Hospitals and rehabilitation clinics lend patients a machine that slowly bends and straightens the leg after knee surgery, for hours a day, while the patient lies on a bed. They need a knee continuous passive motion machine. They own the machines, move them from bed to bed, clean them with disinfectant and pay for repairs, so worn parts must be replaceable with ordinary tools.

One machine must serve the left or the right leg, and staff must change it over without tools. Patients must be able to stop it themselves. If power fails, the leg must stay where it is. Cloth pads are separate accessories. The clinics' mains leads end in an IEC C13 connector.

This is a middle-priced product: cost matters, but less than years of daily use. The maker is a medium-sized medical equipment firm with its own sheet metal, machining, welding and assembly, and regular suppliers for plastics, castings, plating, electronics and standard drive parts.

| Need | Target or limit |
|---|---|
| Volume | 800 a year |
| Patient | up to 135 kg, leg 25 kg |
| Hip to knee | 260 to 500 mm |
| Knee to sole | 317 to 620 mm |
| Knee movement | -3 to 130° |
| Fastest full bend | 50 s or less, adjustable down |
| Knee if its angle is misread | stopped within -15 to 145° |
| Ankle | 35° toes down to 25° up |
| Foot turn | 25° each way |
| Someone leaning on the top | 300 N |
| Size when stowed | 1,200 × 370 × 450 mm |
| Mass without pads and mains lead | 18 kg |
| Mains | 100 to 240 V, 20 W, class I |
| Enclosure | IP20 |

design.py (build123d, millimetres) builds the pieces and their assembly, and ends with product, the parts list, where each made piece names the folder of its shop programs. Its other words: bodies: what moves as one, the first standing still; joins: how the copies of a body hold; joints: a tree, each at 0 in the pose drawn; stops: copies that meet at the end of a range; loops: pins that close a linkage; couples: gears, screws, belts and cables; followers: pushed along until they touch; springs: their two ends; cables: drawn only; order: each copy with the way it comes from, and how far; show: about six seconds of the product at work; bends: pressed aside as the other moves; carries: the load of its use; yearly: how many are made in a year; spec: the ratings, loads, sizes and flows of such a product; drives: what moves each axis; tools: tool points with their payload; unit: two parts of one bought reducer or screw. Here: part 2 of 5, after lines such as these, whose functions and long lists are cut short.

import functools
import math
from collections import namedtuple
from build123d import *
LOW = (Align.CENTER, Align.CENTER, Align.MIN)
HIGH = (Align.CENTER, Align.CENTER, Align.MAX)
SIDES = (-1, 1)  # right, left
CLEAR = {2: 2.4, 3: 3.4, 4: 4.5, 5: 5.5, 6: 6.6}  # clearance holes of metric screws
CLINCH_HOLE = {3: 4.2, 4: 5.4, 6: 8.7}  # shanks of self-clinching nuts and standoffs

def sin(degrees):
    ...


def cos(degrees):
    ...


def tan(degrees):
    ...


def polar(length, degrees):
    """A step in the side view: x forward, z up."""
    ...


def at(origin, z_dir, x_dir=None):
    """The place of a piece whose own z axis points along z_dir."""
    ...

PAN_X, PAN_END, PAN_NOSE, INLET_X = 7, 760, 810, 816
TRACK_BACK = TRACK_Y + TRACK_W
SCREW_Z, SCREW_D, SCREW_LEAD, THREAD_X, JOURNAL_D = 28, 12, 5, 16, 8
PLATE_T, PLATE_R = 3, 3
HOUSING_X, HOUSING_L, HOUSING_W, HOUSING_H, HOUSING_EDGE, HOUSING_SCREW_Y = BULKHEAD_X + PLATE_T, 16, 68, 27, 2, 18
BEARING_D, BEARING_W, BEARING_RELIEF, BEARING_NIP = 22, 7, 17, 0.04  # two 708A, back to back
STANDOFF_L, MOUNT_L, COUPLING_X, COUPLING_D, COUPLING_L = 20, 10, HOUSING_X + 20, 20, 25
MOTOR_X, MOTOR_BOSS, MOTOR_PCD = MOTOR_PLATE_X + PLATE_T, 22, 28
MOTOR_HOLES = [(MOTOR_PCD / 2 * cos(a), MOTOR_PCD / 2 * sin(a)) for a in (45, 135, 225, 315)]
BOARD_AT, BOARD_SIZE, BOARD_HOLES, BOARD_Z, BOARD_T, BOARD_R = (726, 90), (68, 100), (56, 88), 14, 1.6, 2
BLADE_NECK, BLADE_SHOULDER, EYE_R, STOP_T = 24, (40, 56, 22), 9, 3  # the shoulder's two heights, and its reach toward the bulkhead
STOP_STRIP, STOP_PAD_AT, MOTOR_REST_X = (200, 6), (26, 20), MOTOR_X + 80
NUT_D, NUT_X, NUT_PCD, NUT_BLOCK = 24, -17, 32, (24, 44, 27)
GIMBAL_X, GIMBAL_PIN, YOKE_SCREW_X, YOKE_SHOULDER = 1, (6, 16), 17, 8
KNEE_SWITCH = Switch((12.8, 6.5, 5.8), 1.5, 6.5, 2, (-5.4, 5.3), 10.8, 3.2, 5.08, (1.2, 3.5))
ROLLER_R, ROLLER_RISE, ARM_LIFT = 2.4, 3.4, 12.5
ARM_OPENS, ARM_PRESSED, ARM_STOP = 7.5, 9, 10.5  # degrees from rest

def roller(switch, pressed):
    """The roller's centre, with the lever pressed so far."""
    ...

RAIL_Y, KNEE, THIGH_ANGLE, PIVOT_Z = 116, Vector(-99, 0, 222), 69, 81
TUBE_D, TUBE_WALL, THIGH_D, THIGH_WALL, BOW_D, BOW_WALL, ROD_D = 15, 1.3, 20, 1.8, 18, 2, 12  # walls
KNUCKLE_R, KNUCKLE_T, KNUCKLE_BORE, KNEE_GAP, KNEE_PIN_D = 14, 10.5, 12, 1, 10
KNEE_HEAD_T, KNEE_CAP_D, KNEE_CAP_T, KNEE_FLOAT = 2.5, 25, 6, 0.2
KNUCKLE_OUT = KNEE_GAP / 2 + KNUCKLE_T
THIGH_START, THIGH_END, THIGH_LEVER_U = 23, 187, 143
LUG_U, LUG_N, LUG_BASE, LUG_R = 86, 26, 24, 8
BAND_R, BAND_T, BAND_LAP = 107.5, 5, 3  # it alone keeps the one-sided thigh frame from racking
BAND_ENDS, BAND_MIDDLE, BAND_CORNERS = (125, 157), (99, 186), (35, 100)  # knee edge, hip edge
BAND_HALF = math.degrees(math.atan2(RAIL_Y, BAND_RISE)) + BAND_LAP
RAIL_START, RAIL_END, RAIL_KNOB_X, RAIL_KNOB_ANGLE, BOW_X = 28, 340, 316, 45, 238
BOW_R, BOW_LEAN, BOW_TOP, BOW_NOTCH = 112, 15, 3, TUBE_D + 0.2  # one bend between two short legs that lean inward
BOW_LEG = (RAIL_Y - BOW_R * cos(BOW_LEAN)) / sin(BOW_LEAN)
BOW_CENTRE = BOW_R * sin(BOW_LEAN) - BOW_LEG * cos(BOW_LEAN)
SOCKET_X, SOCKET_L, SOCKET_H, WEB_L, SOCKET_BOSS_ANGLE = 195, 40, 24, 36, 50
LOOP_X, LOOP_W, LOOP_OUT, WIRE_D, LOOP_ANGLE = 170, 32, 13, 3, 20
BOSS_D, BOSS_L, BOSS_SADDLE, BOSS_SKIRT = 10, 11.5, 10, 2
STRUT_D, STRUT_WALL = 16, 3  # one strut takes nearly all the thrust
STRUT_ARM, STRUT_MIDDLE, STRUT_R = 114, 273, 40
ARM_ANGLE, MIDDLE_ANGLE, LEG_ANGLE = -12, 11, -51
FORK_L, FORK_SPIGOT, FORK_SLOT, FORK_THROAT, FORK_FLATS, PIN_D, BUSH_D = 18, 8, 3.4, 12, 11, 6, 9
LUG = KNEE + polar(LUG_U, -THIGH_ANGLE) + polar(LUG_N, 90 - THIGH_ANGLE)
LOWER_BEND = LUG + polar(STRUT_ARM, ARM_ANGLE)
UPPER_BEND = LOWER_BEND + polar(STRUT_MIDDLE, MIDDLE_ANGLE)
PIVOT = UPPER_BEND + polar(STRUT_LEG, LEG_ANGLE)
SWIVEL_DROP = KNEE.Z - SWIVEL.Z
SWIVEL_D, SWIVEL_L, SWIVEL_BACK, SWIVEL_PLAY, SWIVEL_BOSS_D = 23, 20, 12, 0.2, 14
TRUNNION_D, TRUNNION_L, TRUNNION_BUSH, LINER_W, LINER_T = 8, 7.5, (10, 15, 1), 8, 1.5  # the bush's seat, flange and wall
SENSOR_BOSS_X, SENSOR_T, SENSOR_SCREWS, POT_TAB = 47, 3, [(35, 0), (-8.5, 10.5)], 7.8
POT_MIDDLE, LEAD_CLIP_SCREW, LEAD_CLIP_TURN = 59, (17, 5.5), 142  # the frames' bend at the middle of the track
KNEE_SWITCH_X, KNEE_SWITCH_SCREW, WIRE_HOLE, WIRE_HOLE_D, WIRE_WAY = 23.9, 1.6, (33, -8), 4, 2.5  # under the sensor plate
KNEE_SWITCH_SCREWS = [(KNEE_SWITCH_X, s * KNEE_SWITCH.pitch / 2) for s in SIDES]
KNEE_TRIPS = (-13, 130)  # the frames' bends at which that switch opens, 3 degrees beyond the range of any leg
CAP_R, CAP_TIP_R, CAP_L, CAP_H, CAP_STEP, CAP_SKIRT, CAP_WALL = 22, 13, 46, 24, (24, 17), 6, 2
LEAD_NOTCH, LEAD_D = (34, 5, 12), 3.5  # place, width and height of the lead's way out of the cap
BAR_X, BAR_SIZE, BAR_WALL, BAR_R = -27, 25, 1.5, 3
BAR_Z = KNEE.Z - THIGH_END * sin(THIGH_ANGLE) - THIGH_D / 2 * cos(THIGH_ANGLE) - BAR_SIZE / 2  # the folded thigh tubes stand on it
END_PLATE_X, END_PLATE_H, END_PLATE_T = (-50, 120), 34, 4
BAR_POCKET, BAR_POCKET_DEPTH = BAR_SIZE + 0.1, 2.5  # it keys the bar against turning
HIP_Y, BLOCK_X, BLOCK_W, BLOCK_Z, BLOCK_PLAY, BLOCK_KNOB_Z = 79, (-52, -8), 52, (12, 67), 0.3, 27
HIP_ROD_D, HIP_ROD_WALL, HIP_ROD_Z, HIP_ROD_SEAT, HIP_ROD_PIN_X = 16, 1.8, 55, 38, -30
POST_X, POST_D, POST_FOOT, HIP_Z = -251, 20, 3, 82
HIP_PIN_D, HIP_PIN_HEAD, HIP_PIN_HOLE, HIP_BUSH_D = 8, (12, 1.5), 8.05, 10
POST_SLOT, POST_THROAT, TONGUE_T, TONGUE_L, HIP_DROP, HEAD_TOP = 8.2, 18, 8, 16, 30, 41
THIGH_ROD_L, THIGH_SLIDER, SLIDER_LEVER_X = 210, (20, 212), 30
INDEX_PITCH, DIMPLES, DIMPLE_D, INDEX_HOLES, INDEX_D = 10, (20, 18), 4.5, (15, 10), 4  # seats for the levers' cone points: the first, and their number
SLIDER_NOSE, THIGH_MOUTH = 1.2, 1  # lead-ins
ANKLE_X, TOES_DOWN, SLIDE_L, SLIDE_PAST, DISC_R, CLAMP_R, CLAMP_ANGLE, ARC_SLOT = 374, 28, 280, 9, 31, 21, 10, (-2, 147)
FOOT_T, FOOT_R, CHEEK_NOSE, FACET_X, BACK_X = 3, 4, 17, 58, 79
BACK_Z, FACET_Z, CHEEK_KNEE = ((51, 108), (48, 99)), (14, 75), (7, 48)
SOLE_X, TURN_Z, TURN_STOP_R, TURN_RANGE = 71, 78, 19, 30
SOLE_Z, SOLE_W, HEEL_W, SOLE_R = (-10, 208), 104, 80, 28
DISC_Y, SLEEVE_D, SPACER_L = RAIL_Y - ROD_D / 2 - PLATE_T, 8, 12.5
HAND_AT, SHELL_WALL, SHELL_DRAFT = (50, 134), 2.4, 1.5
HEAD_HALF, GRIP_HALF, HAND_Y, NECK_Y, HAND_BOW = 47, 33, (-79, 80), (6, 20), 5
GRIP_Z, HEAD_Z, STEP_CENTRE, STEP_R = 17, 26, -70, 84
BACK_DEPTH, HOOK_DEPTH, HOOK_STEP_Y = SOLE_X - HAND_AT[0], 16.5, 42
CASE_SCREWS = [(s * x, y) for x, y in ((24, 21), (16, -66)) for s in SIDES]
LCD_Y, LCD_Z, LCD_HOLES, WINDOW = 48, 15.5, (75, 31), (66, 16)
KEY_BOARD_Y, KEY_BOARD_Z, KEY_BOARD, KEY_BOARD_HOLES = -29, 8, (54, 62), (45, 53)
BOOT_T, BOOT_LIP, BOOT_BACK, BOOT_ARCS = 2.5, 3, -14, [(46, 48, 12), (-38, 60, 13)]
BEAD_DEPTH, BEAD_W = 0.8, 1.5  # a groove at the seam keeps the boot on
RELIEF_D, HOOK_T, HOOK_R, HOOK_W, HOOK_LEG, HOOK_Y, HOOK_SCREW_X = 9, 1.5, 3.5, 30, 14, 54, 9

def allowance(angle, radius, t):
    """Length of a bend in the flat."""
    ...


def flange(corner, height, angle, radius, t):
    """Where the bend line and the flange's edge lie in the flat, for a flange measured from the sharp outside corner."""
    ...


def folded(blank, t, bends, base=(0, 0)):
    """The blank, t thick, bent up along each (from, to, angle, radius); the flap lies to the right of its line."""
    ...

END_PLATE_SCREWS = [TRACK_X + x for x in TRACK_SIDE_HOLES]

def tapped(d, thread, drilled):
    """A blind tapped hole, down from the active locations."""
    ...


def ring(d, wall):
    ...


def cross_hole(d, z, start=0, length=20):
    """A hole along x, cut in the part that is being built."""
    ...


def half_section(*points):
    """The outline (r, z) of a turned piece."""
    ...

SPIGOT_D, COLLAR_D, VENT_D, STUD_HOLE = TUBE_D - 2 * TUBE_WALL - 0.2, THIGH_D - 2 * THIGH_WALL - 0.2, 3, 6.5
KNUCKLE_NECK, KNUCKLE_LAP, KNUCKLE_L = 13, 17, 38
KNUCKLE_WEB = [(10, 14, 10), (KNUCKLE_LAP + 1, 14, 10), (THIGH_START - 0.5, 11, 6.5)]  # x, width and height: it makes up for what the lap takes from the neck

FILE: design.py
def knuckle_casting(stock=0):
    """Half of a lap joint; its stem fits the calf rail with the spigot and the thigh tube with the collar."""
    with BuildPart() as casting:
        with BuildSketch():
            stem = [(10, KNUCKLE_NECK), (KNUCKLE_LAP + 1, KNUCKLE_NECK), (KNUCKLE_LAP + 3, COLLAR_D), (RAIL_START, COLLAR_D), (RAIL_START, SPIGOT_D), (KNUCKLE_L - 1, SPIGOT_D), (KNUCKLE_L, SPIGOT_D - 2)]
            Polygon((10, 0), (KNUCKLE_L, 0), *[(x, d / 2) for x, d in stem[::-1]], align=None)
        revolve(axis=Axis.X)
        for x, wide, high in KNUCKLE_WEB:
            with BuildSketch(Plane((x, 0, high), x_dir=(0, 1, 0), z_dir=(1, 0, 0))):
                RectangleRounded(wide, high + 2.5, 2, align=(Align.CENTER, Align.MAX))
        loft(ruled=True)
        with Locations((0, 0, KNEE_GAP / 2 - stock)):
            Box(2 * KNUCKLE_LAP, 40, 20, align=HIGH, mode=Mode.SUBTRACT)
            Cylinder(KNUCKLE_R, KNUCKLE_T + 2 * stock, align=LOW)
    return casting.part


def make_knuckle():
    with BuildPart() as knuckle:
        add(knuckle_casting())
        Hole(KNUCKLE_BORE / 2)
        chamfer(knuckle.edges().filter_by(GeomType.CIRCLE).filter_by(lambda e: abs(e.radius - KNUCKLE_BORE / 2) < 0.01), 0.3)
        cross_hole(4, KNUCKLE_OUT - KNUCKLE_T / 2, -KNUCKLE_R - 1, KNUCKLE_R)  # tapped M4 for the lock screw; the calf's knuckles leave it empty
    return knuckle.part


KNEE_PIN_L = 2 * KNUCKLE_T + KNEE_GAP + KNEE_FLOAT
KNEE_SEAT_D, KNEE_JOURNAL_D, KNEE_THREAD_L = KNUCKLE_BORE - 0.03, KNEE_PIN_D - 0.04, 9
PIN_LOCK_L, PIN_LOCK_POINT, PIN_LOCK_SEAT, PIN_LOCK_ANGLE = 8, (2.5, 2), 4.4, -90 - POT_MIDDLE  # the lock screw comes in opposite the thigh tube
POT_SOCKET, POT_MOUTH, DRIVE_PIN, DRIVE_PIN_Z = (6.3, 9), 7.3, (1, 10), -1.5
CAM_LOW, CAM_HIGH, CAM_H, NUT_POCKET = 11, 13, 4.5, 13
CAM_TOP = KNEE_HEAD_T + CAM_H
CAM_ROLLER = roller(KNEE_SWITCH, ARM_OPENS) - Vector(0, KNEE_SWITCH_X)  # from the knee's axis, as the switch opens
CAM_LEAD = math.degrees(math.acos((CAM_LOW + ROLLER_R) / CAM_ROLLER.length))
CAM_DWELL = [math.degrees(math.atan2(-CAM_ROLLER.X, -CAM_ROLLER.Y)) + trip - POT_MIDDLE - 90 - s * CAM_LEAD for s, trip in zip(SIDES, KNEE_TRIPS)]


def make_knee_pin():
    """Its seat slips into the thigh's knuckle, where the lock screw's point keys it."""
    seat, journal = KNEE_SEAT_D / 2, KNEE_JOURNAL_D / 2
    with BuildPart() as pin:
        revolve(half_section((0, KNEE_HEAD_T), (0, -KNEE_PIN_L), (journal - 0.5, -KNEE_PIN_L), (journal, 0.5 - KNEE_PIN_L), (journal, -KNUCKLE_T), (seat - 0.4, -KNUCKLE_T), (seat, 0.4 - KNUCKLE_T), (seat, 0), (KNUCKLE_R, 0), (KNUCKLE_R, KNEE_HEAD_T - 0.5), (KNUCKLE_R - 0.5, KNEE_HEAD_T)))
        Hole(4.2 / 2)
        with Locations((0, 0, -KNEE_PIN_L)):
            Cylinder(5 / 2, KNEE_THREAD_L, align=LOW, mode=Mode.SUBTRACT)
        with Locations(Rot(0, 0, PIN_LOCK_ANGLE) * at((PIN_LOCK_SEAT, 0, -KNUCKLE_T / 2), (1, 0, 0))):
            Cylinder(PIN_LOCK_POINT[0] / 2 + 0.05, KNUCKLE_R, align=LOW, mode=Mode.SUBTRACT)
    return pin.part


def cam_outline():
    """Low over the working range, with a flat ramp at each end of it."""
    (start, end), ramp = CAM_DWELL, math.degrees(math.acos(CAM_LOW / CAM_HIGH))
    with BuildSketch() as outline:
        with BuildLine():
            dwell = CenterArc((0, 0), CAM_LOW, start, end - start)
            lobe = CenterArc((0, 0), CAM_HIGH, end + ramp, 360 - (end - start) - 2 * ramp)
            Line(dwell @ 1, lobe @ 0)
            Line(lobe @ 1, dwell @ 0)
        make_face()
    return outline.sketch


def make_sensor_pin():
    """The left knee pin. A pin across its socket turns the potentiometer; the cam on its head works the knee switch, whatever that reads."""
    with BuildPart() as pin:
        add(make_knee_pin())
        extrude(Plane.XY.offset(KNEE_HEAD_T) * cam_outline(), CAM_H, dir=(0, 0, 1))
        with Locations((0, 0, KNEE_HEAD_T)):
            Cylinder(NUT_POCKET / 2, CAM_H, align=LOW, mode=Mode.SUBTRACT)
            CounterSinkHole(POT_SOCKET[0] / 2, POT_MOUTH / 2, POT_SOCKET[1], 90)
        cross_hole(DRIVE_PIN[0], DRIVE_PIN_Z, -10)
    return pin.part


KNEE_CAP_EDGE, KNEE_CAP_SINK = 1.5, 11.4  # for an ISO 10642 M5 head


def make_knee_cap():
    with BuildPart() as cap:
        Cylinder(KNEE_CAP_D / 2, KNEE_CAP_T, align=LOW)
        chamfer(cap.edges().group_by(Axis.Z)[-1], KNEE_CAP_EDGE)
        with Locations((0, 0, KNEE_CAP_T)):
            CounterSinkHole(CLEAR[5] / 2, KNEE_CAP_SINK / 2, counter_sink_angle=90)
    return cap.part


def make_thigh_tube():
    with BuildPart() as tube:
        extrude(ring(THIGH_D, THIGH_WALL), THIGH_END - THIGH_START)
        chamfer(tube.edges().group_by(Axis.Z)[-1].sort_by(SortBy.RADIUS)[0], THIGH_MOUTH)
        cross_hole(STUD_HOLE, THIGH_LEVER_U - THIGH_START)
    return tube.part


LUG_EYE = LUG_N - THIGH_D / 2


def lug_blank():
    lean = math.degrees(math.atan2(LUG_BASE / 2 - LUG_R, LUG_EYE))
    with BuildSketch() as blank:
        Trapezoid(LUG_BASE, LUG_EYE, 90 - lean, align=(Align.CENTER, Align.MIN))
        with Locations((0, LUG_EYE)):
            Circle(LUG_R)
            Circle(BUSH_D / 2, mode=Mode.SUBTRACT)
    return blank.sketch


def make_lug():
    with BuildPart() as lug:
        extrude(lug_blank(), PLATE_T)
    return lug.part


BAND_ARC = math.radians(BAND_HALF) * (BAND_R - BAND_T / 2)  # from the middle to an end, in the flat


def band_blank():
    """x runs round the thigh, y along it from the knee."""
    with BuildSketch() as blank:
        half = [(BAND_CORNERS[0], BAND_MIDDLE[0]), (BAND_ARC, BAND_ENDS[0]), (BAND_ARC, BAND_ENDS[1]), (BAND_CORNERS[1], BAND_MIDDLE[1])]
        Polygon(*half, *[(-x, y) for x, y in half[::-1]], align=None)
        fillet([v for v in blank.vertices() if abs(v.X) < BAND_ARC - 1], 45)
    return blank.sketch


def make_thigh_band():
    """Rolled about its own y axis; it ties the two thigh tubes together under the leg. Each end laps its tube and is welded on both sides, with the toes ground."""
    middle, blank = BAND_R - BAND_T / 2, band_blank()
    with BuildPart() as band:
        for x in (BAND_ARC * sin(k) for k in range(-80, 81, 4)):
            x /= sin(80)
            chord = blank.intersect(Edge.make_line((x * 0.99999, 0), (x * 0.99999, 300))).edges()[0]
            turn = math.degrees(x / middle)
            with BuildSketch(Plane(polar(middle, turn - 90), x_dir=(0, 1, 0), z_dir=polar(1, turn))):
                with Locations((chord.center().Y, 0)):
                    Rectangle(chord.length, 4 * BAND_T)
        loft()
        extrude(Plane.XZ * ring(2 * BAND_R, BAND_T), 300, both=True, mode=Mode.INTERSECT)
    return band.part


def make_calf_rail():
    with BuildPart() as rail:
        extrude(ring(TUBE_D, TUBE_WALL), RAIL_END - RAIL_START)
        cross_hole(STUD_HOLE, RAIL_KNOB_X - RAIL_START)
    return rail.part


def bow_point(side, down):
    """On a leg of the bow, so far from the rail's axis."""
    return Vector(side * (RAIL_Y - down * sin(BOW_LEAN)), -down * cos(BOW_LEAN))


def make_calf_bow():
    """It lies in its own xy plane, the rails' axes on x."""
    with BuildPart() as bow:
        with BuildLine() as path:
            Line(bow_point(-1, BOW_TOP), bow_point(-1, BOW_LEG))
            ThreePointArc(bow_point(-1, BOW_LEG), (0, BOW_CENTRE - BOW_R), bow_point(1, BOW_LEG))
            Line(bow_point(1, BOW_LEG), bow_point(1, BOW_TOP))
        sweep(Plane(bow_point(-1, BOW_TOP), z_dir=bow_point(-1, 1) - bow_point(-1, 0)) * ring(BOW_D, BOW_WALL), path.wire())
        with Locations(*[bow_point(s, 0) for s in SIDES]):
            Cylinder(BOW_NOTCH / 2, 2 * BOW_D, mode=Mode.SUBTRACT)
        with Locations((0, BOW_CENTRE - BOW_R)):
            Cylinder(VENT_D / 2, BOW_D, align=LOW, mode=Mode.SUBTRACT)
    return bow.part


# The swivel's boss meets the bow at a slant
SWIVEL_FACE = RAIL_Y - SWIVEL_BACK - SWIVEL_PLAY - TRUNNION_BUSH[2]
BOSS_SLANT = math.degrees(math.asin((SWIVEL_DROP + BOW_CENTRE) / BOW_R))
BOSS_REACH = SWIVEL_FACE - BOW_R * cos(BOSS_SLANT)  # from the boss's face to the bow's centre line
SWIVEL_BOSS_L, SWIVEL_BOSS_WALL = 22, 2.5


def make_swivel_boss():
    """Its face is z = 0, and its x points up."""
    with BuildPart() as boss:
        extrude(ring(SWIVEL_BOSS_D, SWIVEL_BOSS_WALL), -SWIVEL_BOSS_L)
        Cylinder(TRUNNION_BUSH[0] / 2, TRUNNION_L, align=HIGH, mode=Mode.SUBTRACT)
        with Locations(at((0, 0, -BOSS_REACH), polar(1, BOSS_SLANT))):
            Cylinder(BOW_D / 2, 80, mode=Mode.SUBTRACT)
    return boss.part


SWIVEL_WAY, LINER_BORE, TRUNNION_JOURNAL, TRUNNION_EDGE = STRUT_D + 2, STRUT_D + 0.3, TRUNNION_D - 0.04, 0.5
LINER_D, LINER_ROOM, RETAINER_SEAT, RETAINER_EDGE = LINER_BORE + 2 * LINER_T, LINER_W + 0.2, 20.5, 0.3
LINER_SEAT, RETAINER_OUTSIDE, RETAINER_L = LINER_D + 0.1, RETAINER_SEAT - 0.1, (SWIVEL_L - LINER_ROOM) / 2
RETAINER_GROOVE, RETAINER_BEAD, RETAINER_SLIT = (21.2, 1.6), (21.1, 1.4), 3  # diameter and width
SWIVEL_FLANK = math.degrees(math.atan2(SWIVEL_BOSS_D / 2, SWIVEL_BACK) + math.acos(SWIVEL_D / math.hypot(SWIVEL_BOSS_D, 2 * SWIVEL_BACK)))
SWIVEL_SIDE = [(SWIVEL_BOSS_D / 2, SWIVEL_BACK), (SWIVEL_D / 2 * sin(SWIVEL_FLANK), SWIVEL_D / 2 * cos(SWIVEL_FLANK))]  # from the back to the round


def swivel_section():
    with BuildSketch() as section:
        with BuildLine():
            back = Polyline(*SWIVEL_SIDE[::-1], *[(-x, y) for x, y in SWIVEL_SIDE])
            ThreePointArc(back @ 1, (0, -SWIVEL_D / 2), back @ 0)
        make_face()
        Circle(SWIVEL_WAY / 2, mode=Mode.SUBTRACT)
    return section.sketch


def make_swivel():
    """The strut slides along x in the liner and touches no metal. Empty, the sleeve passes the strut's fork and lower bend; the liner then slides in from +x."""
    with BuildPart() as swivel:
        extrude(Plane.YZ * swivel_section(), SWIVEL_L / 2, both=True)
        with Locations(at((SWIVEL_L / 2, 0, 0), (1, 0, 0))):
            Hole(LINER_SEAT / 2, RETAINER_L + LINER_ROOM)
            CounterSinkHole(RETAINER_SEAT / 2, RETAINER_SEAT / 2 + RETAINER_EDGE, RETAINER_L, 90)
        extrude(Plane.YZ.offset((SWIVEL_L - RETAINER_L) / 2) * ring(RETAINER_GROOVE[0], 1), RETAINER_GROOVE[1] / 2, both=True, mode=Mode.SUBTRACT)
        with Locations((0, 0, SWIVEL_BACK)):
            Cylinder(TRUNNION_JOURNAL / 2, TRUNNION_L, align=LOW)
        chamfer(swivel.edges().group_by(Axis.Z)[-1], TRUNNION_EDGE)
    return swivel.part


def make_liner_retainer():
    """Squeezed at its slit, it goes into the swivel's mouth, z = 0 first, until its bead springs into the groove; it shuts the liner in."""
    with BuildPart() as retainer:
        extrude(ring(RETAINER_OUTSIDE, (RETAINER_OUTSIDE - SWIVEL_WAY) / 2), RETAINER_L)
        chamfer(retainer.edges().group_by(Axis.Z)[0].sort_by(SortBy.RADIUS)[-1], RETAINER_EDGE)
        extrude(Plane.XY.offset(RETAINER_L / 2) * ring(RETAINER_BEAD[0], 1), RETAINER_BEAD[1] / 2, both=True)
        Box(RETAINER_OUTSIDE, RETAINER_SLIT, 4 * RETAINER_L, align=(Align.MIN, Align.CENTER, Align.CENTER), mode=Mode.SUBTRACT)
    return retainer.part


def make_clamp_boss():
    """The crown of its saddle is z = 0; the tube runs along x."""
    with BuildPart() as boss:
        with Locations((0, 0, BOSS_L)):
            Cylinder(BOSS_D / 2, BOSS_L + BOSS_SKIRT, align=HIGH)
        chamfer(boss.edges().group_by(Axis.Z)[-1], 0.5)
        cross_hole(2 * BOSS_SADDLE, -BOSS_SADDLE, -BOSS_D)
        Hole(6 / 2)
    return boss.part


def make_pad_socket():
    """The foot support's seat for a short calf: its rod and that rod's knob move here from the rail. The calf's sling hangs on the rails and needs neither."""
    with BuildPart() as socket:
        extrude(ring(TUBE_D, TUBE_WALL), SOCKET_L / 2, both=True)
        cross_hole(STUD_HOLE, 0)
    return socket.part


def socket_web_blank():
    with BuildSketch() as blank:
        Rectangle(WEB_L, SOCKET_H - TUBE_D)
    return blank.sketch


def make_socket_web():
    with BuildPart() as web:
        extrude(socket_web_blank(), PLATE_T)
    return web.part


LOOP_R = 4.5


def make_strap_loop():
    with BuildPart() as loop:
        with BuildLine() as path:
            FilletPolyline((-LOOP_W / 2, 0, 0), (-LOOP_W / 2, 0, LOOP_OUT), (LOOP_W / 2, 0, LOOP_OUT), (LOOP_W / 2, 0, 0), radius=LOOP_R)
        with BuildSketch(Plane((-LOOP_W / 2, 0, 0))):
            Circle(WIRE_D / 2)
        sweep(path=path.wire())
    return loop.part


def make_strut():
    """Its origin is the pin at the thigh."""
    start = polar(FORK_L, ARM_ANGLE)
    with BuildPart() as strut:
        with BuildLine() as path:
            FilletPolyline(start, LOWER_BEND - LUG, UPPER_BEND - LUG, PIVOT - LUG - polar(FORK_L, LEG_ANGLE), radius=STRUT_R)
        sweep(at(start, start) * ring(STRUT_D, STRUT_WALL), path.wire())
    return strut.part


FORK_FLAT_L, FORK_SPIGOT_D = 7, STRUT_D - 2 * STRUT_WALL - 0.2


def make_fork():
    """The pin runs along x through the middle of its ball end."""
    with BuildPart() as fork:
        Sphere(STRUT_D / 2)
        revolve(half_section((0, 0), (STRUT_D / 2, 0), (STRUT_D / 2, FORK_L), (FORK_SPIGOT_D / 2, FORK_L), (FORK_SPIGOT_D / 2, FORK_L + FORK_SPIGOT - 0.5), (FORK_SPIGOT_D / 2 - 0.5, FORK_L + FORK_SPIGOT), (0, FORK_L + FORK_SPIGOT)))
        with Locations((0, 0, FORK_THROAT)):
            Box(FORK_SLOT, 20, 30, align=HIGH, mode=Mode.SUBTRACT)
            Cylinder(VENT_D / 2, 20, align=LOW, mode=Mode.SUBTRACT)
        with Locations(*[(s * (FORK_FLATS / 2 + 2), 0, FORK_FLAT_L) for s in SIDES]):
            Box(4, 20, 30, align=HIGH, mode=Mode.SUBTRACT)
        cross_hole(PIN_D, 0, -10)
    return fork.part


PIN_SHANK, PIN_HEAD, PIN_GRIP, CLIP_GROOVE, PIN_TIP = PIN_D - 0.08, (10, 1.5), FORK_FLATS + 0.2, (5, 0.75), 1.5  # groove for a DIN 6799 5 clip
PIN_L = PIN_GRIP + CLIP_GROOVE[1] + PIN_TIP


def make_fork_pin():
    with BuildPart() as pin:
        Cylinder(PIN_HEAD[0] / 2, PIN_HEAD[1], align=LOW)
        Cylinder(PIN_SHANK / 2, PIN_L, align=HIGH)
        ends = pin.edges().group_by(Axis.Z)
        chamfer(ends[0] + ends[-1], 0.4)
        extrude(Plane.XY.offset(-PIN_GRIP) * ring(PIN_D + 1, (PIN_D + 1 - CLIP_GROOVE[0]) / 2), -CLIP_GROOVE[1], mode=Mode.SUBTRACT)
    return pin.part


BUSH_SEAT = BUSH_D + 0.04


def make_pivot_bush():
    with BuildPart() as bush:
        Cylinder(BUSH_SEAT / 2, PLATE_T)
        chamfer(bush.edges().group_by(Axis.Z)[-1], 0.3)
        Hole(PIN_D / 2)
    return bush.part


# Knee sensor: z points outward, x along the calf


def egg(inset):
    lean = math.degrees(math.asin((CAP_R - CAP_TIP_R) / CAP_L))
    with BuildSketch() as plan:
        touch = [(x + (r - inset) * sin(lean), (r - inset) * cos(lean)) for x, r in ((0, CAP_R), (CAP_L, CAP_TIP_R))]
        with BuildLine():
            for s in SIDES:
                Line(*[(x, s * y) for x, y in touch])
            for (x, y), end in zip(touch, (inset - CAP_R, CAP_L + CAP_TIP_R - inset)):
                ThreePointArc((x, -y), (end, 0), (x, y))
        make_face()
    return plan.sketch


def sensor_plate_blank():
    with BuildSketch() as blank:
        add(egg(CAP_WALL + 0.6))
        for d, spots in ((7.3, [(0, 0)]), (3, [(-POT_TAB, 0), *SENSOR_SCREWS, LEAD_CLIP_SCREW]), (KNEE_SWITCH_SCREW, KNEE_SWITCH_SCREWS), (WIRE_HOLE_D, [WIRE_HOLE]), (CLEAR[6], [(SENSOR_BOSS_X, 0)])):
            with Locations(*spots):
                Circle(d / 2, mode=Mode.SUBTRACT)
    return blank.sketch


def make_sensor_plate():
    with BuildPart() as plate:
        extrude(sensor_plate_blank(), SENSOR_T)
    return plate.part


def cap_skin(inset=0):
    step, low = CAP_STEP
    with BuildPart() as tall:
        extrude(egg(inset), CAP_H - inset, taper=2)
        fillet(tall.edges().group_by(Axis.Z)[-1], 5 - inset)
        split(bisect_by=Plane(Vector(step, 0, CAP_H) - polar(inset, 30), z_dir=polar(1, 30)), keep=Keep.BOTTOM)
    with BuildPart() as skin:
        extrude(egg(inset), low - inset, taper=2)
        fillet(skin.edges().group_by(Axis.Z)[-1], 5 - inset)
        add(tall.part)
    return skin.part


WELL_D, WELL_WALL = 6.2, 1.4


def wells(spots, floor, depth, grow=0):
    """Drafted wells for screw heads, up from their floor; grown, they are the bosses round them."""
    with BuildPart() as pins:
        with Locations(*[(x, y, floor) for x, y in spots]):
            Cone(WELL_D / 2 + grow, WELL_D / 2 + grow + depth * tan(1), depth, align=LOW)
    return pins.part


def make_sensor_cap():
    with BuildPart() as cap:
        add(cap_skin())
        add(cap_skin(CAP_WALL) - wells(SENSOR_SCREWS, CAP_SKIRT, CAP_H, WELL_WALL), mode=Mode.SUBTRACT)
        add(wells(SENSOR_SCREWS, CAP_SKIRT + CAP_WALL, CAP_H), mode=Mode.SUBTRACT)
        with Locations(*SENSOR_SCREWS):
            Hole(CLEAR[3] / 2)
        with BuildSketch(Plane.XZ.offset(-10)):
            with Locations((LEAD_NOTCH[0], 0)):
                Trapezoid(LEAD_NOTCH[1] + 1, LEAD_NOTCH[2], 87, align=(Align.CENTER, Align.MIN))
        extrude(amount=-15, mode=Mode.SUBTRACT)
    return cap.part


# Hip support
BAR_L = 2 * (TRACK_BACK + BAR_POCKET_DEPTH)


def end_plate_blank():
    with BuildSketch() as blank:
        with Locations((sum(END_PLATE_X) / 2, 0)):
            RectangleRounded(END_PLATE_X[1] - END_PLATE_X[0], END_PLATE_H, 4)
        with Locations((BAR_X, 0)):
            Circle(CLEAR[6] / 2, mode=Mode.SUBTRACT)
        with Locations(*[(x, 0) for x in END_PLATE_SCREWS]):
            Circle(CLEAR[5] / 2, mode=Mode.SUBTRACT)
    return blank.sketch


def bar_pocket():
    with BuildSketch() as pocket:
        with Locations((BAR_X, 0)):
            RectangleRounded(BAR_POCKET, BAR_POCKET, BAR_R)
    return pocket.sketch


def make_end_plate():
    """Turned over, it serves the other side."""
    with BuildPart() as plate:
        extrude(end_plate_blank(), END_PLATE_T)
        extrude(Plane.XY.offset(END_PLATE_T) * bar_pocket(), -BAR_POCKET_DEPTH, mode=Mode.SUBTRACT)
    return plate.part


def make_cross_bar():
    with BuildPart() as bar:
        with BuildSketch():
            RectangleRounded(BAR_SIZE, BAR_SIZE, BAR_R)
            RectangleRounded(BAR_SIZE - 2 * BAR_WALL, BAR_SIZE - 2 * BAR_WALL, BAR_R - BAR_WALL, mode=Mode.SUBTRACT)
        extrude(amount=BAR_L / 2, both=True)
    return bar.part


BLOCK_WAY, BLOCK_WAY_R, ROD_PIN_D = BAR_SIZE + BLOCK_PLAY, 2, 5


def hip_block_outline():
    with BuildSketch() as outline:
        with Locations((sum(BLOCK_X) / 2 - BAR_X, sum(BLOCK_Z) / 2 - BAR_Z)):
            Rectangle(BLOCK_X[1] - BLOCK_X[0], BLOCK_Z[1] - BLOCK_Z[0])
        fillet(outline.vertices().sort_by(Axis((0, 0, 0), (1, 1, 0)))[-1], 10)
        fillet(outline.vertices().sort_by(Axis((0, 0, 0), (1, 1, 0)))[:3], 3)
    return outline.sketch


def make_hip_block():
    """The cross bar runs along its z axis; y is up."""
    back = BLOCK_X[0] - BAR_X
    with BuildPart() as block:
        extrude(hip_block_outline(), BLOCK_W / 2, both=True)
        with BuildSketch():
            RectangleRounded(BLOCK_WAY, BLOCK_WAY, BLOCK_WAY_R)
            with Locations((HIP_ROD_PIN_X - BAR_X, HIP_ROD_Z - BAR_Z)):
                Circle(ROD_PIN_D / 2)
        extrude(amount=BLOCK_W, both=True, mode=Mode.SUBTRACT)
        with Locations(at((back, HIP_ROD_Z - BAR_Z, 0), (-1, 0, 0))):
            Cylinder(HIP_ROD_D / 2, HIP_ROD_SEAT, align=HIGH, mode=Mode.SUBTRACT)
        with Locations(at((back, BLOCK_KNOB_Z - BAR_Z, 0), (-1, 0, 0))):
            Cylinder(6 / 2, -back, align=HIGH, mode=Mode.SUBTRACT)
    return block.part


HIP_ROD_SPAN = (6, BLOCK_X[0] + HIP_ROD_SEAT - POST_X)  # from the post's axis


def make_hip_rod():
    with BuildPart() as rod:
        extrude(Plane.XY.offset(HIP_ROD_SPAN[0]) * ring(HIP_ROD_D, HIP_ROD_WALL), HIP_ROD_SPAN[1] - HIP_ROD_SPAN[0])
        cross_hole(ROD_PIN_D, HIP_ROD_PIN_X - POST_X, -10)
        Cylinder(POST_D / 2, 20, rotation=(90, 0, 0), mode=Mode.SUBTRACT)
    return rod.part


POST_L = HIP_Z - POST_FOOT
POST_FLATS, POST_FLAT_L = 17, 7  # seats for the hip pin's head and clip
HIP_PIN_GRIP = POST_FLATS + 0.2


def make_hip_post():
    """The hip's axis is x."""
    with BuildPart() as post:
        Cylinder(POST_D / 2, POST_L, align=HIGH)
        chamfer(post.edges().group_by(Axis.Z)[0], 0.5)
        Sphere(POST_D / 2)
        with Locations((0, 0, -POST_THROAT)):
            Box(POST_SLOT, 30, 40, align=LOW, mode=Mode.SUBTRACT)
        cross_hole(HIP_PIN_HOLE, 0, -10)
        with Locations(*[(s * (POST_FLATS / 2 + 5), 0, -POST_FLAT_L) for s in SIDES]):
            Box(10, 30, 40, align=LOW, mode=Mode.SUBTRACT)
    return post.part


def make_hip_pin():
    """Held like the fork pins, by its head and the same clip."""
    with BuildPart() as pin:
        Cylinder(HIP_PIN_HEAD[0] / 2, HIP_PIN_HEAD[1], align=LOW)
        Cylinder(HIP_PIN_D / 2, HIP_PIN_GRIP + CLIP_GROOVE[1] + PIN_TIP, align=HIGH)
        ends = pin.edges().group_by(Axis.Z)
        chamfer(ends[0] + ends[-1], 0.4)
        extrude(Plane.XY.offset(-HIP_PIN_GRIP) * ring(HIP_PIN_D + 1, (HIP_PIN_D + 1 - CLIP_GROOVE[0]) / 2), -CLIP_GROOVE[1], mode=Mode.SUBTRACT)
    return pin.part


HEAD_EDGE, ROD_SOCKET_D, ROD_SOCKET = 1.5, ROD_D + 0.1, 4  # the thigh rod goes so far past the head's axis


def make_hip_head():
    """The hip's axis is x, and the thigh rod leaves along -y."""
    with BuildPart() as head:
        Cylinder(POST_D / 2, HEAD_TOP, align=LOW)
        chamfer(head.edges().group_by(Axis.Z)[-1], HEAD_EDGE)
        Sphere(POST_D / 2)
        with Locations(*[(s * (TONGUE_T / 2 + 5), 0, TONGUE_L) for s in SIDES]):
            Box(10, 30, 40, align=HIGH, mode=Mode.SUBTRACT)
        cross_hole(HIP_BUSH_D, 0, -10)
        with Locations(at((0, ROD_SOCKET, HIP_DROP), (0, -1, 0))):
            Cylinder(ROD_SOCKET_D / 2, 20, align=LOW, mode=Mode.SUBTRACT)
    return head.part


DIMPLE_Z = [ROD_SOCKET + DIMPLES[0] + k * INDEX_PITCH for k in range(DIMPLES[1])]
INDEX_Z = [THIGH_SLIDER[1] - THIGH_SLIDER[0] - INDEX_HOLES[0] - k * INDEX_PITCH for k in range(INDEX_HOLES[1])]


def make_thigh_rod():
    """The slider's lever seats in one of its dimples, which look along x."""
    with BuildPart() as rod:
        Cylinder(ROD_D / 2, THIGH_ROD_L + ROD_SOCKET, align=LOW)
        chamfer(rod.edges().group_by(Axis.Z)[-1], 1)
        with Locations(*[at((ROD_D / 2, 0, z), (1, 0, 0)) for z in DIMPLE_Z]):
            Cone(0, DIMPLE_D / 2, DIMPLE_D / 2, align=HIGH, mode=Mode.SUBTRACT)
    return rod.part


def make_thigh_slider():
    """The thigh tube's lever seats in one of the holes along its top."""
    with BuildPart() as slider:
        extrude(ring(HIP_ROD_D, HIP_ROD_WALL), THIGH_SLIDER[1] - THIGH_SLIDER[0])
        chamfer(slider.edges().group_by(Axis.Z)[-1].sort_by(SortBy.RADIUS)[-1], SLIDER_NOSE)
        cross_hole(STUD_HOLE, SLIDER_LEVER_X - THIGH_SLIDER[0])
        for z in INDEX_Z:
            cross_hole(INDEX_D, z)
    return slider.part


# Foot support
PIVOT_HOLE = (5, 5.5, 8)  # thread, its depth and the drill's


def make_slide_rod():
    """The ankle's pivot screw goes through the disc and on into the rod."""
    with BuildPart() as rod:
        Cylinder(ROD_D / 2, SLIDE_L, align=LOW)
        chamfer(rod.edges().filter_by(GeomType.CIRCLE), 1)
        with Locations(at((-ROD_D / 2, 0, SLIDE_L - SLIDE_PAST), (-1, 0, 0))):
            tapped(*PIVOT_HOLE)
    return rod.part


def ankle_disc_blank():
    with BuildSketch() as blank:
        Circle(DISC_R)
        with Locations((0, -ROD_D)):
            Rectangle(2 * DISC_R, DISC_R, align=(Align.CENTER, Align.MAX), mode=Mode.SUBTRACT)
        fillet(blank.vertices().group_by(Axis.Y)[0], 4)
        with BuildLine(mode=Mode.PRIVATE) as way:
            CenterArc((0, 0), CLAMP_R, ARC_SLOT[0], ARC_SLOT[1] - ARC_SLOT[0])
        SlotArc(way.wire(), CLEAR[6], mode=Mode.SUBTRACT)
        Circle(5 / 2, mode=Mode.SUBTRACT)  # tapped M5
    return blank.sketch


def make_ankle_disc():
    with BuildPart() as disc:
        extrude(ankle_disc_blank(), PLATE_T)
    return disc.part


SLEEVE_L, SLEEVE_JOURNAL, SLEEVE_BORE, SLEEVE_FLANGE = FOOT_T + 0.5, SLEEVE_D - 0.06, 5.2, (12, 2)  # long enough for the cheek's two coats


def make_pivot_sleeve():
    """Screwed tight against the disc; the cheek turns on it."""
    with BuildPart() as sleeve:
        Cylinder(SLEEVE_FLANGE[0] / 2, SLEEVE_FLANGE[1], align=LOW)
        Cylinder(SLEEVE_JOURNAL / 2, SLEEVE_L, align=HIGH)
        chamfer(sleeve.edges().group_by(Axis.Z)[0], 0.3)
        Hole(SLEEVE_BORE / 2)
    return sleeve.part


CLAMP_SPACER_D, SOLE_SPACER_D, SOLE_SPACER_L, SPACER_BORE = 10.5, 50, BACK_X - SOLE_X - FOOT_T, 6.2


def make_clamp_spacer():
    with BuildPart() as spacer:
        extrude(ring(CLAMP_SPACER_D, (CLAMP_SPACER_D - SPACER_BORE) / 2), SPACER_L)
    return spacer.part


def make_sole_spacer():
    """The clamp's friction ring; both studs of the foot plate pass through it, so that it turns with the plate."""
    with BuildPart() as spacer:
        extrude(ring(SOLE_SPACER_D, (SOLE_SPACER_D - SPACER_BORE) / 2), SOLE_SPACER_L)
        with Locations((0, -TURN_STOP_R)):
            Hole(SPACER_BORE / 2)
    return spacer.part


LINK_W, LINK_T = 14, 1.5


def sole_washer_blank():
    with BuildSketch() as blank:
        with Locations((0, -TURN_STOP_R / 2)):
            SlotCenterToCenter(TURN_STOP_R, LINK_W, rotation=90)
        with Locations((0, 0), (0, -TURN_STOP_R)):
            Circle(SPACER_BORE / 2, mode=Mode.SUBTRACT)
    return blank.sketch


def make_sole_washer():
    """Keyed on both studs, so that a foot plate that slips takes washer and knob with it and doesn't undo the clamp."""
    with BuildPart() as washer:
        extrude(sole_washer_blank(), LINK_T)
    return washer.part


# The cradle's blank: x across, y toward the toes; the cheeks fold up
FACET_W = BACK_X + FOOT_T - FACET_X
BACK_LINE, FACET_EDGE = flange(DISC_Y - FACET_W, FACET_W / sin(45), 45, FOOT_R, FOOT_T)
FACET_LINE, CHEEK_PIVOT = flange(FACET_EDGE, FACET_X, 45, FOOT_R, FOOT_T)
CRADLE_BENDS = [((s * x, z[s < 0]), (s * x, z[s > 0]), 45, FOOT_R) for x, z in ((FACET_LINE, FACET_Z), (BACK_LINE, BACK_Z[1])) for s in SIDES]
CLAMP_AT = polar(CLAMP_R, CLAMP_ANGLE + TOES_DOWN)
SOLE_STUD_D, SOLE_STUD_HOLE = 6, 5.97


def foot_cradle_blank():
    land = allowance(45, FOOT_R, FOOT_T) / 2 + 1
    with BuildSketch() as blank:
        low, high = ([(0, BACK_Z[0][k]), *[(x + s * land, z[k]) for x, z in ((BACK_LINE, BACK_Z[1]), (FACET_LINE, FACET_Z)) for s in SIDES]] for k in (0, 1))
        nose = [(CHEEK_PIVOT + CHEEK_NOSE * cos(a), CHEEK_NOSE * sin(a)) for a in (-118, -45, 30)]
        with BuildLine():
            Polyline(nose[2], (CHEEK_PIVOT - CHEEK_KNEE[0], CHEEK_KNEE[1]), *high[::-1], *low, nose[0])
            ThreePointArc(*nose)
        make_face()
        fillet(blank.vertices().sort_by_distance((CHEEK_PIVOT - CHEEK_KNEE[0], CHEEK_KNEE[1]))[0], 12)
        with Locations((CHEEK_PIVOT, 0)):
            Circle(SLEEVE_D / 2, mode=Mode.SUBTRACT)
        with Locations((CHEEK_PIVOT - CLAMP_AT.X, CLAMP_AT.Z)):
            Circle(6 / 2, mode=Mode.SUBTRACT)  # tapped M6
        mirror(about=Plane.YZ)
        with Locations((0, TURN_Z)):
            Circle(6.2 / 2, mode=Mode.SUBTRACT)
        with BuildLine(mode=Mode.PRIVATE) as way:
            CenterArc((0, TURN_Z), TURN_STOP_R, 270 - TURN_RANGE, 2 * TURN_RANGE)
        SlotArc(way.wire(), SOLE_STUD_D + 0.4, mode=Mode.SUBTRACT)
    return blank.sketch


def make_foot_cradle():
    with BuildPart() as cradle:
        add(folded(foot_cradle_blank(), FOOT_T, CRADLE_BENDS, (30, TURN_Z)))
    return cradle.part


def foot_plate_blank():
    """Its origin is the stud that it turns on."""
    heel, toe = (z - TURN_Z for z in SOLE_Z)
    with BuildSketch() as blank:
        Polygon((-HEEL_W / 2, heel), (HEEL_W / 2, heel), (SOLE_W / 2, toe), (-SOLE_W / 2, toe), align=None)
        fillet(blank.vertices(), SOLE_R)
        with Locations((0, 0), (0, -TURN_STOP_R)):
            Circle(SOLE_STUD_HOLE / 2, mode=Mode.SUBTRACT)
    return blank.sketch


def make_foot_plate():
    with BuildPart() as plate:
        extrude(foot_plate_blank(), FOOT_T)
    return plate.part

# Hand control
STEP_LEAN, FRONT_R, BACK_R, RECESS_W, TONGUE, SCREW_FLOOR = 15, 3.5, 6, HOOK_W + 3, (1.4, 1.5), 2.5
LCD_SCREWS = [(s * LCD_HOLES[0] / 2, LCD_Y + t * LCD_HOLES[1] / 2) for s in SIDES for t in SIDES]
KEY_SCREWS = [(s * KEY_BOARD_HOLES[0] / 2, KEY_BOARD_Y + t * KEY_BOARD_HOLES[1] / 2) for s in SIDES for t in SIDES]
HOOK_SCREWS = [(s * HOOK_SCREW_X, HOOK_Y) for s in SIDES]
TAIL_SLOT_Y, HOOK_BOSS_H = 5, 8  # the keypad's tail goes in here


def hand_plan(inset):
    with BuildSketch() as plan:
        with BuildLine():
            half = [(GRIP_HALF, HAND_Y[0] + HAND_BOW), (GRIP_HALF, NECK_Y[0]), (HEAD_HALF, NECK_Y[1]), (HEAD_HALF, HAND_Y[1] - HAND_BOW)]
            right, left = Polyline(*half), Polyline(*[(-x, y) for x, y in half[::-1]])
            ThreePointArc(right @ 1, (0, HAND_Y[1]), left @ 0)
            ThreePointArc(left @ 1, (0, HAND_Y[0]), right @ 0)
        make_face()
        fillet(plan.vertices(), 12)
        if inset:
            offset(amount=-inset)
    return plan.sketch


def front_skin(inset=0):
    """A low face for the keys and a high one for the display, with a curved step between them."""
    with BuildPart() as head:
        extrude(hand_plan(inset), HEAD_Z - inset, dir=(0, 0, 1), taper=SHELL_DRAFT)
        fillet(head.edges().group_by(Axis.Z)[-1], FRONT_R - inset)
        with Locations((0, STEP_CENTRE, 0)):
            foot = STEP_R + inset / cos(STEP_LEAN) - GRIP_Z * tan(STEP_LEAN)
            Cone(foot, foot + 40 * tan(STEP_LEAN), 40, align=LOW, mode=Mode.SUBTRACT)
    with BuildPart() as skin:
        extrude(hand_plan(inset), GRIP_Z - inset, dir=(0, 0, 1), taper=SHELL_DRAFT)
        fillet(skin.edges().group_by(Axis.Z)[-1], FRONT_R - inset)
        add(head.part)
    return skin.part


def back_skin(inset=0, recess=True):
    """Built with its depth along +z, as it lies in the mould."""
    with BuildPart() as skin:
        extrude(hand_plan(inset), BACK_DEPTH - inset, dir=(0, 0, 1), taper=SHELL_DRAFT)
        fillet(skin.edges().group_by(Axis.Z)[-1], BACK_R - inset)
        if recess:
            with BuildSketch(Plane.XY.offset(HOOK_DEPTH - inset)):
                with Locations((0, HOOK_STEP_Y - inset)):
                    RectangleRounded(RECESS_W + 2 * inset, 60, 2 + inset, align=(Align.CENTER, Align.MIN))
            extrude(amount=10, taper=-5, mode=Mode.SUBTRACT)
    return skin.part


def posts(spots, foot, d, height):
    """Drafted screw bosses, up from their free end."""
    with BuildPart() as bosses:
        with Locations(*[(x, y, foot) for x, y in spots]):
            Cone(d / 2, d / 2 + height * tan(0.75), height, align=LOW)
    return bosses.part


RELIEF_SEAT = at((0, HAND_Y[0], 0), (0, -1, 0))


def make_front_shell():
    with BuildPart() as room:
        add(front_skin(SHELL_WALL))
        for spots, foot, d in ((CASE_SCREWS, 0, 5.6), (LCD_SCREWS, LCD_Z, 4.6), (KEY_SCREWS, KEY_BOARD_Z, 4.6)):
            add(posts(spots, foot, d, 30), mode=Mode.SUBTRACT)
    with BuildPart() as shell:
        add(front_skin())
        add(room.part, mode=Mode.SUBTRACT)
        extrude(hand_plan(TONGUE[0] - 0.1) - hand_plan(SHELL_WALL + 1), TONGUE[1] + 0.2, dir=(0, 0, 1), mode=Mode.SUBTRACT)
        for spots, foot, d, depth in ((CASE_SCREWS, 0, 2.4, 11), (LCD_SCREWS, LCD_Z, 1.8, 6), (KEY_SCREWS, KEY_BOARD_Z, 1.8, 6)):
            with Locations(*[(x, y, foot) for x, y in spots]):
                Cone(d / 2, d / 2 - depth * tan(0.6), depth, align=LOW, mode=Mode.SUBTRACT)
        with BuildSketch(Plane.XY.offset(KEY_BOARD_Z)):
            with Locations((0, LCD_Y)):
                RectangleRounded(*WINDOW, 2)
            with Locations((0, TAIL_SLOT_Y)):
                SlotOverall(26, 2)
        extrude(amount=HEAD_Z, mode=Mode.SUBTRACT)
        with Locations(RELIEF_SEAT):
            Cylinder(RELIEF_D / 2, 10, mode=Mode.SUBTRACT)
    return shell.part


def make_back_shell():
    with BuildPart() as room:
        add(back_skin(SHELL_WALL))
        add(wells(CASE_SCREWS, 0, 30, WELL_WALL), mode=Mode.SUBTRACT)
        add(posts(HOOK_SCREWS, HOOK_DEPTH - HOOK_BOSS_H, 6, 10), mode=Mode.SUBTRACT)
    with BuildPart() as shell:
        add(back_skin())
        add(room.part, mode=Mode.SUBTRACT)
        extrude(hand_plan(TONGUE[0]) - hand_plan(SHELL_WALL), TONGUE[1], dir=(0, 0, -1))
        extrude(hand_plan(-1) - hand_plan(BEAD_DEPTH), BEAD_W, dir=(0, 0, 1), mode=Mode.SUBTRACT)
        add(wells(CASE_SCREWS, SCREW_FLOOR, 30), mode=Mode.SUBTRACT)
        for spots, d in ((CASE_SCREWS, 3.2), (HOOK_SCREWS, 2.3)):
            with Locations(*spots):
                Hole(d / 2)
        with Locations(RELIEF_SEAT):
            Cylinder(RELIEF_D / 2, 10, mode=Mode.SUBTRACT)
            Box(RELIEF_D, 2 * TONGUE[1], 10, align=(Align.CENTER, Align.MAX, Align.CENTER), mode=Mode.SUBTRACT)
    return shell.part


def case_skin(inset=0):
    with BuildPart() as skin:
        add(front_skin(inset))
        add(Rot(0, 180, 0) * back_skin(inset, recess=False))
    return skin.part


def make_boot():
    """A rubber bumper that is pulled over the closed case until its bead drops into the groove at the seam."""
    with BuildPart() as boot:
        add(case_skin(-BOOT_T))
        add(case_skin(), mode=Mode.SUBTRACT)
        extrude(hand_plan(-1) - hand_plan(BEAD_DEPTH - 0.1), BEAD_W - 0.2, dir=(0, 0, -1))
        extrude(hand_plan(BOOT_LIP), 40, dir=(0, 0, 1), mode=Mode.SUBTRACT)
        split(bisect_by=Plane.XY.offset(BOOT_BACK))
        with BuildSketch(Plane.YZ):
            for y, chord, rise in BOOT_ARCS:
                radius = (chord**2 / 4 + rise**2) / (2 * rise)
                with Locations((y, BOOT_BACK + rise - radius)):
                    Circle(radius)
        extrude(amount=60, both=True, mode=Mode.SUBTRACT)
        with BuildSketch(Plane(RELIEF_SEAT)):
            with Locations((0, -15)):
                SlotCenterToCenter(30, 14, rotation=90)
        extrude(amount=8, both=True, mode=Mode.SUBTRACT)
    return boot.part


OVERLAY_T, FILM_INSET, WINDOW_T = 0.5, 4.5, 2


def display_overlay_blank():
    with BuildSketch() as blank:
        add(hand_plan(FILM_INSET))
        with Locations((0, STEP_CENTRE)):
            Circle(STEP_R + 6, mode=Mode.SUBTRACT)
        with Locations((0, LCD_Y)):
            RectangleRounded(WINDOW[0] - 4, WINDOW[1] - 3, 1, mode=Mode.SUBTRACT)
    return blank.sketch


def make_display_overlay():
    with BuildPart() as overlay:
        extrude(display_overlay_blank(), OVERLAY_T, dir=(0, 0, 1))
    return overlay.part


def display_window_blank():
    with BuildSketch() as blank:
        RectangleRounded(WINDOW[0] - 0.4, WINDOW[1] - 0.4, 2)
    return blank.sketch


def make_display_window():
    with BuildPart() as window:
        extrude(display_window_blank(), WINDOW_T)
    return window.part


# The hook's curl rests on the far corner of the foot plate's top edge; its x is the hand control's y
HOOK_REST = math.sqrt(HOOK_R**2 - (BACK_DEPTH + FOOT_T - HOOK_DEPTH - HOOK_T - HOOK_R) ** 2)
HOOK_LINE = SOLE_Z[1] - HAND_AT[1] - HOOK_REST + allowance(180, HOOK_R, HOOK_T) / 2
HOOK_BENDS = [((HOOK_LINE, -HOOK_W / 2), (HOOK_LINE, HOOK_W / 2), 180, HOOK_R)]


def hook_blank():
    start, end = HOOK_Y - 8, HOOK_LINE + allowance(180, HOOK_R, HOOK_T) / 2 + HOOK_LEG
    with BuildSketch() as blank:
        with Locations(((start + end) / 2, 0)):
            RectangleRounded(end - start, HOOK_W, 4)
        with Locations(*[(y, x) for x, y in HOOK_SCREWS]):
            Circle(3.2 / 2, mode=Mode.SUBTRACT)
    return blank.sketch


def make_hook():
    with BuildPart() as hook:
        add(folded(hook_blank(), HOOK_T, HOOK_BENDS, (HOOK_Y, 0)))
    return hook.part


# Circuit boards
SOCKETS = {"J1.1": (-17, -44), "J1.2": (-13, -44), "J2": (11, -45), "J3": (-29, 32), "J4": (-29.5, 3), "J5": (29.5, -30), "J6": (-29.5, 20.4)}
HAND_SOCKETS = {"J1": (0, -25), "J2": (0, 14), "J3": (0, 24)}
BOARD_HOLE, KEY_BOARD_HOLE = 3.2, 2.7


def bare_board(size, holes, d):
    with BuildPart() as board:
        with BuildSketch():
            RectangleRounded(*size, BOARD_R)
            with GridLocations(*holes, 2, 2):
                Circle(d / 2, mode=Mode.SUBTRACT)
        extrude(amount=BOARD_T)
    return board.part


def make_main_board():
    return bare_board(BOARD_SIZE, BOARD_HOLES, BOARD_HOLE)


def make_key_board():
    return bare_board(KEY_BOARD, KEY_BOARD_HOLES, KEY_BOARD_HOLE)


# Standard parts
HEADS = {  # diameter and height by thread size
    "ISO7380": {3: (5.7, 1.65), 4: (7.6, 2.2), 5: (9.5, 2.75), 6: (10.5, 3.3)},
    "ISO4762": {3: (5.5, 3), 4: (7, 4), 5: (8.5, 5)},
    "ISO7045": {1.6: (3.2, 1.3), 2: (4, 1.6), 3: (5.6, 2.4)},
    "TAPPING": {2.2: (4.2, 1.8), 2.9: (5.5, 2.4)},
}


def hex_socket(af, top, depth):
    with BuildSketch(Plane.XY.offset(top)) as socket:
        RegularPolygon(af / 2, 6, major_radius=False)
    extrude(socket.sketch, -depth, mode=Mode.SUBTRACT)


@functools.cache
def make_screw(standard, d, length):
    across, high = HEADS[standard][d]
    rim, crown = {"ISO7380": (0.15, 0.4), "ISO4762": (0.9, 0.9)}.get(standard, (0.5, 0.6))
    tip = (0.1 * d, 0.8 * d) if standard == "TAPPING" else (0.39 * d, 0.11 * d)
    with BuildPart() as screw:
        with BuildSketch(Plane.XZ):
            with BuildLine():
                Polyline((crown * across / 2, high), (0, high), (0, -length), (tip[0], -length), (d / 2, tip[1] - length), (d / 2, 0), (across / 2, 0), (across / 2, rim * high))
                RadiusArc((crown * across / 2, high), (across / 2, rim * high), 0.55 * across)
            make_face()
        revolve()
        if standard in ("ISO7380", "ISO4762"):
            hex_socket(0.3 * across if standard == "ISO7380" else d - 1, high, 0.55 * high)
        else:
            with Locations((0, 0, high)):
                for turn in (0, 90):
                    Box(0.5 * across, 0.12 * across, high, rotation=(0, 0, turn), mode=Mode.SUBTRACT)
    return screw.part


def make_countersunk_screw():
    with BuildPart() as screw:
        revolve(half_section((0, 0), (0, -12), (2, -12), (2.5, -11.5), (2.5, -3.1), (5.6, 0)))
        hex_socket(3, 0, 1.9)
    return screw.part


def make_set_screw():
    with BuildPart() as screw:
        revolve(half_section((0, 0), (0, -6), (1.3, -6), (2, -5.3), (2, 0)))
        hex_socket(2, 0, 2)
    return screw.part


def make_lock_screw():
    """Its dog point keys a knee pin."""
    d, length = PIN_LOCK_POINT
    with BuildPart() as screw:
        revolve(half_section((0, 0), (0, -PIN_LOCK_L), (d / 2, -PIN_LOCK_L), (d / 2, length - PIN_LOCK_L), (1.6, length - PIN_LOCK_L), (2, length + 0.4 - PIN_LOCK_L), (2, 0)))
        hex_socket(2, 0, 2)
    return screw.part


def make_nut(d, af, high, collar=0):
    with BuildPart() as nut:
        with BuildSketch():
            RegularPolygon(af / 2, 6, major_radius=False)
        extrude(amount=high)
        if collar:
            Cylinder(0.45 * af, high + collar, align=LOW)
        Hole(d / 2)
    return nut.part


def make_ring(bore, outside, high):
    with BuildPart() as washer:
        extrude(ring(outside, (outside - bore) / 2), high)
    return washer.part


def make_clinch_nut(d, outside, high):
    with BuildPart() as nut:
        Cylinder(outside / 2, high, align=LOW)
        Cylinder(CLINCH_HOLE[d] / 2, 0.9, align=HIGH)
        Hole(d / 2)
    return nut.part


def make_stud(d, length):
    with BuildPart() as stud:
        Cylinder(d / 2, length, align=LOW)
        chamfer(stud.edges().group_by(Axis.Z)[-1], 0.11 * d)
    return stud.part


def make_e_clip():
    with BuildPart() as clip:
        with BuildSketch():
            add(ring(11, 3))
            Polygon((0, -2), (6, -3), (6, 3), (0, 2), align=None, mode=Mode.SUBTRACT)
        extrude(amount=0.7)
    return clip.part


def make_dowel(d, length):
    with BuildPart() as dowel:
        Cylinder(d / 2, length, align=LOW)
        chamfer(dowel.edges().filter_by(GeomType.CIRCLE), 0.1 * d)
    return dowel.part


def make_spring_pin(d, length):
    with BuildPart() as pin:
        extrude(ring(d, 0.2 * d), length / 2, both=True)
        Box(0.12 * d, d, length, align=(Align.CENTER, Align.MAX, Align.CENTER), mode=Mode.SUBTRACT)
    return pin.part


YOKE_SCREW_HEAD, YOKE_SCREW_GRIP, YOKE_SCREW_THREAD = (13, 2.5), PLATE_T + 0.2, 6


def make_yoke_screw():
    """Its shoulder seats on z = 0."""
    across, high = YOKE_SCREW_HEAD
    with BuildPart() as screw:
        Cylinder(6 / 2, YOKE_SCREW_THREAD, align=HIGH)
        Cylinder(YOKE_SHOULDER / 2 - 0.01, YOKE_SCREW_GRIP, align=LOW)
        with Locations((0, 0, YOKE_SCREW_GRIP)):
            Cylinder(across / 2, high, align=LOW)
        hex_socket(4, YOKE_SCREW_GRIP + high, high)
    return screw.part


def make_stop_strip():
    with BuildPart() as strip:
        Box(*STOP_STRIP, STOP_T, align=LOW)
    return strip.part


def make_pad(d):
    with BuildPart() as pad:
        Cone(0.42 * d, d / 2, STOP_T, align=HIGH)
    return pad.part


LAMP_LEGS = 2.5


def make_lamp():
    with BuildPart() as lamp:
        Cylinder(1.9, 1, align=LOW)
        Cylinder(1.5, 3.7, align=LOW)
        with Locations((0, 0, 3.7)):
            Sphere(1.49)
        with GridLocations(LAMP_LEGS, 1, 2, 1):
            Box(0.5, 0.5, 4, align=HIGH)
    return lamp.part


# Units as they are sold
BALL_THREAD = (THREAD_X, HOUSING_X)
LOCK_THREAD = (HOUSING_X + 2 * BEARING_W, COUPLING_X - 0.5)
DRIVE_END_D, HUB_L, HUB_SCREW_Z, FLAT_DEPTH = 6, 8, 4, 0.5
NUT_FLANGE, NUT_L = (40, 30, 10), 21


def make_ball_screw():
    """Rolled screw with its ends machined to order; its z is the machine's x."""
    steps = [(JOURNAL_D, PAN_X), (SCREW_D, BALL_THREAD[0]), (JOURNAL_D, BALL_THREAD[1]), (DRIVE_END_D, LOCK_THREAD[1]), (0, COUPLING_X + HUB_L)]
    with BuildPart() as screw:
        for (d, start), (_, end) in zip(steps, steps[1:]):
            with Locations((0, 0, start)):
                Cylinder(d / 2, end - start, align=LOW)
        with Locations((0, DRIVE_END_D - FLAT_DEPTH, COUPLING_X)):
            Box(DRIVE_END_D, DRIVE_END_D, HUB_L, align=LOW, mode=Mode.SUBTRACT)
    return screw.part


def make_ball_nut():
    with BuildPart() as nut:
        Cylinder(NUT_FLANGE[0] / 2, NUT_FLANGE[2], align=LOW)
        Box(*NUT_FLANGE, align=LOW, mode=Mode.INTERSECT)
        Cylinder(NUT_D / 2, NUT_L, align=HIGH)
        Hole(SCREW_D / 2)
        with Locations(*[(s * NUT_PCD / 2 * cos(a), NUT_PCD / 2 * sin(a)) for s in SIDES for a in (-45, 0, 45)]):
            Hole(CLEAR[4] / 2)
    return nut.part


JAW_L = COUPLING_L - 2 * HUB_L


def jaws(half_angle):
    with BuildSketch() as pair:
        add(ring(COUPLING_D, 5))
        wedge = [(0, 0), (20, -20 * tan(half_angle)), (20, 20 * tan(half_angle))]
        add(Polygon(*wedge, align=None, mode=Mode.PRIVATE) + Polygon(*[(-x, -y) for x, y in wedge], align=None, mode=Mode.PRIVATE), mode=Mode.INTERSECT)
    return pair.sketch


def make_coupling_hub(bore):
    with BuildPart() as hub:
        extrude(ring(COUPLING_D, (COUPLING_D - bore) / 2), HUB_L)
        extrude(Pos(0, 0, HUB_L) * Rot(0, 0, 45) * jaws(22), JAW_L - 1)
        with Locations(at((0, 0, HUB_SCREW_Z), (0, 1, 0))):
            Cylinder(4 / 2, COUPLING_D, align=LOW, mode=Mode.SUBTRACT)
    return hub.part


def make_coupling_spider():
    with BuildPart() as spider:
        with BuildSketch():
            add(ring(COUPLING_D - 0.6, 5.5))
            for turn in (45, 135):
                add(Rot(0, 0, turn) * jaws(22), mode=Mode.SUBTRACT)
        extrude(amount=JAW_L)
    return spider.part


MOTOR_D, GEARBOX_L, MOTOR_L, ENCODER_L, BRAKE_L, MOTOR_SHAFT = 36, 33, 57, 12, 18, (8, 20)
MOTOR_PLUG = Vector(-MOTOR_D / 2 - 2, 0, -GEARBOX_L - MOTOR_L - ENCODER_L / 2)
BRAKE_Z = -GEARBOX_L - MOTOR_L - ENCODER_L
BRAKE_LEAD = Vector(-MOTOR_D / 2 - 1, 0, BRAKE_Z - BRAKE_L + 5)


def make_gear_motor():
    with BuildPart() as motor:
        Cylinder(MOTOR_D / 2, GEARBOX_L, align=HIGH)
        chamfer(motor.edges().filter_by(GeomType.CIRCLE), 0.4)
        Cylinder(MOTOR_D / 2 - 0.1, GEARBOX_L + MOTOR_L, align=HIGH, mode=Mode.ADD)
        Cylinder(MOTOR_D / 2 - 2, GEARBOX_L + MOTOR_L + ENCODER_L, align=HIGH)
        Cylinder(MOTOR_BOSS / 2, 2.5, align=LOW)
        with Locations(MOTOR_PLUG):
            Box(8, 15, 5, align=(Align.MIN, Align.CENTER, Align.CENTER))
        with Locations(*MOTOR_HOLES):
            Cylinder(3 / 2, 7, align=HIGH, mode=Mode.SUBTRACT)
        Cylinder(MOTOR_SHAFT[0] / 2 + 0.05, 14, mode=Mode.SUBTRACT)
    return motor.part


def make_motor_brake():
    """On the motor's rear shaft. Its springs close it, and its coil opens it."""
    with BuildPart() as brake:
        with Locations((0, 0, BRAKE_Z)):
            Cylinder(MOTOR_D / 2 - 1, BRAKE_L, align=HIGH)
        chamfer(brake.edges().group_by(Axis.Z)[0], 1)
        with Locations(at(BRAKE_LEAD, (1, 0, 0))):
            Cylinder(2.5, 4, align=LOW)
    return brake.part
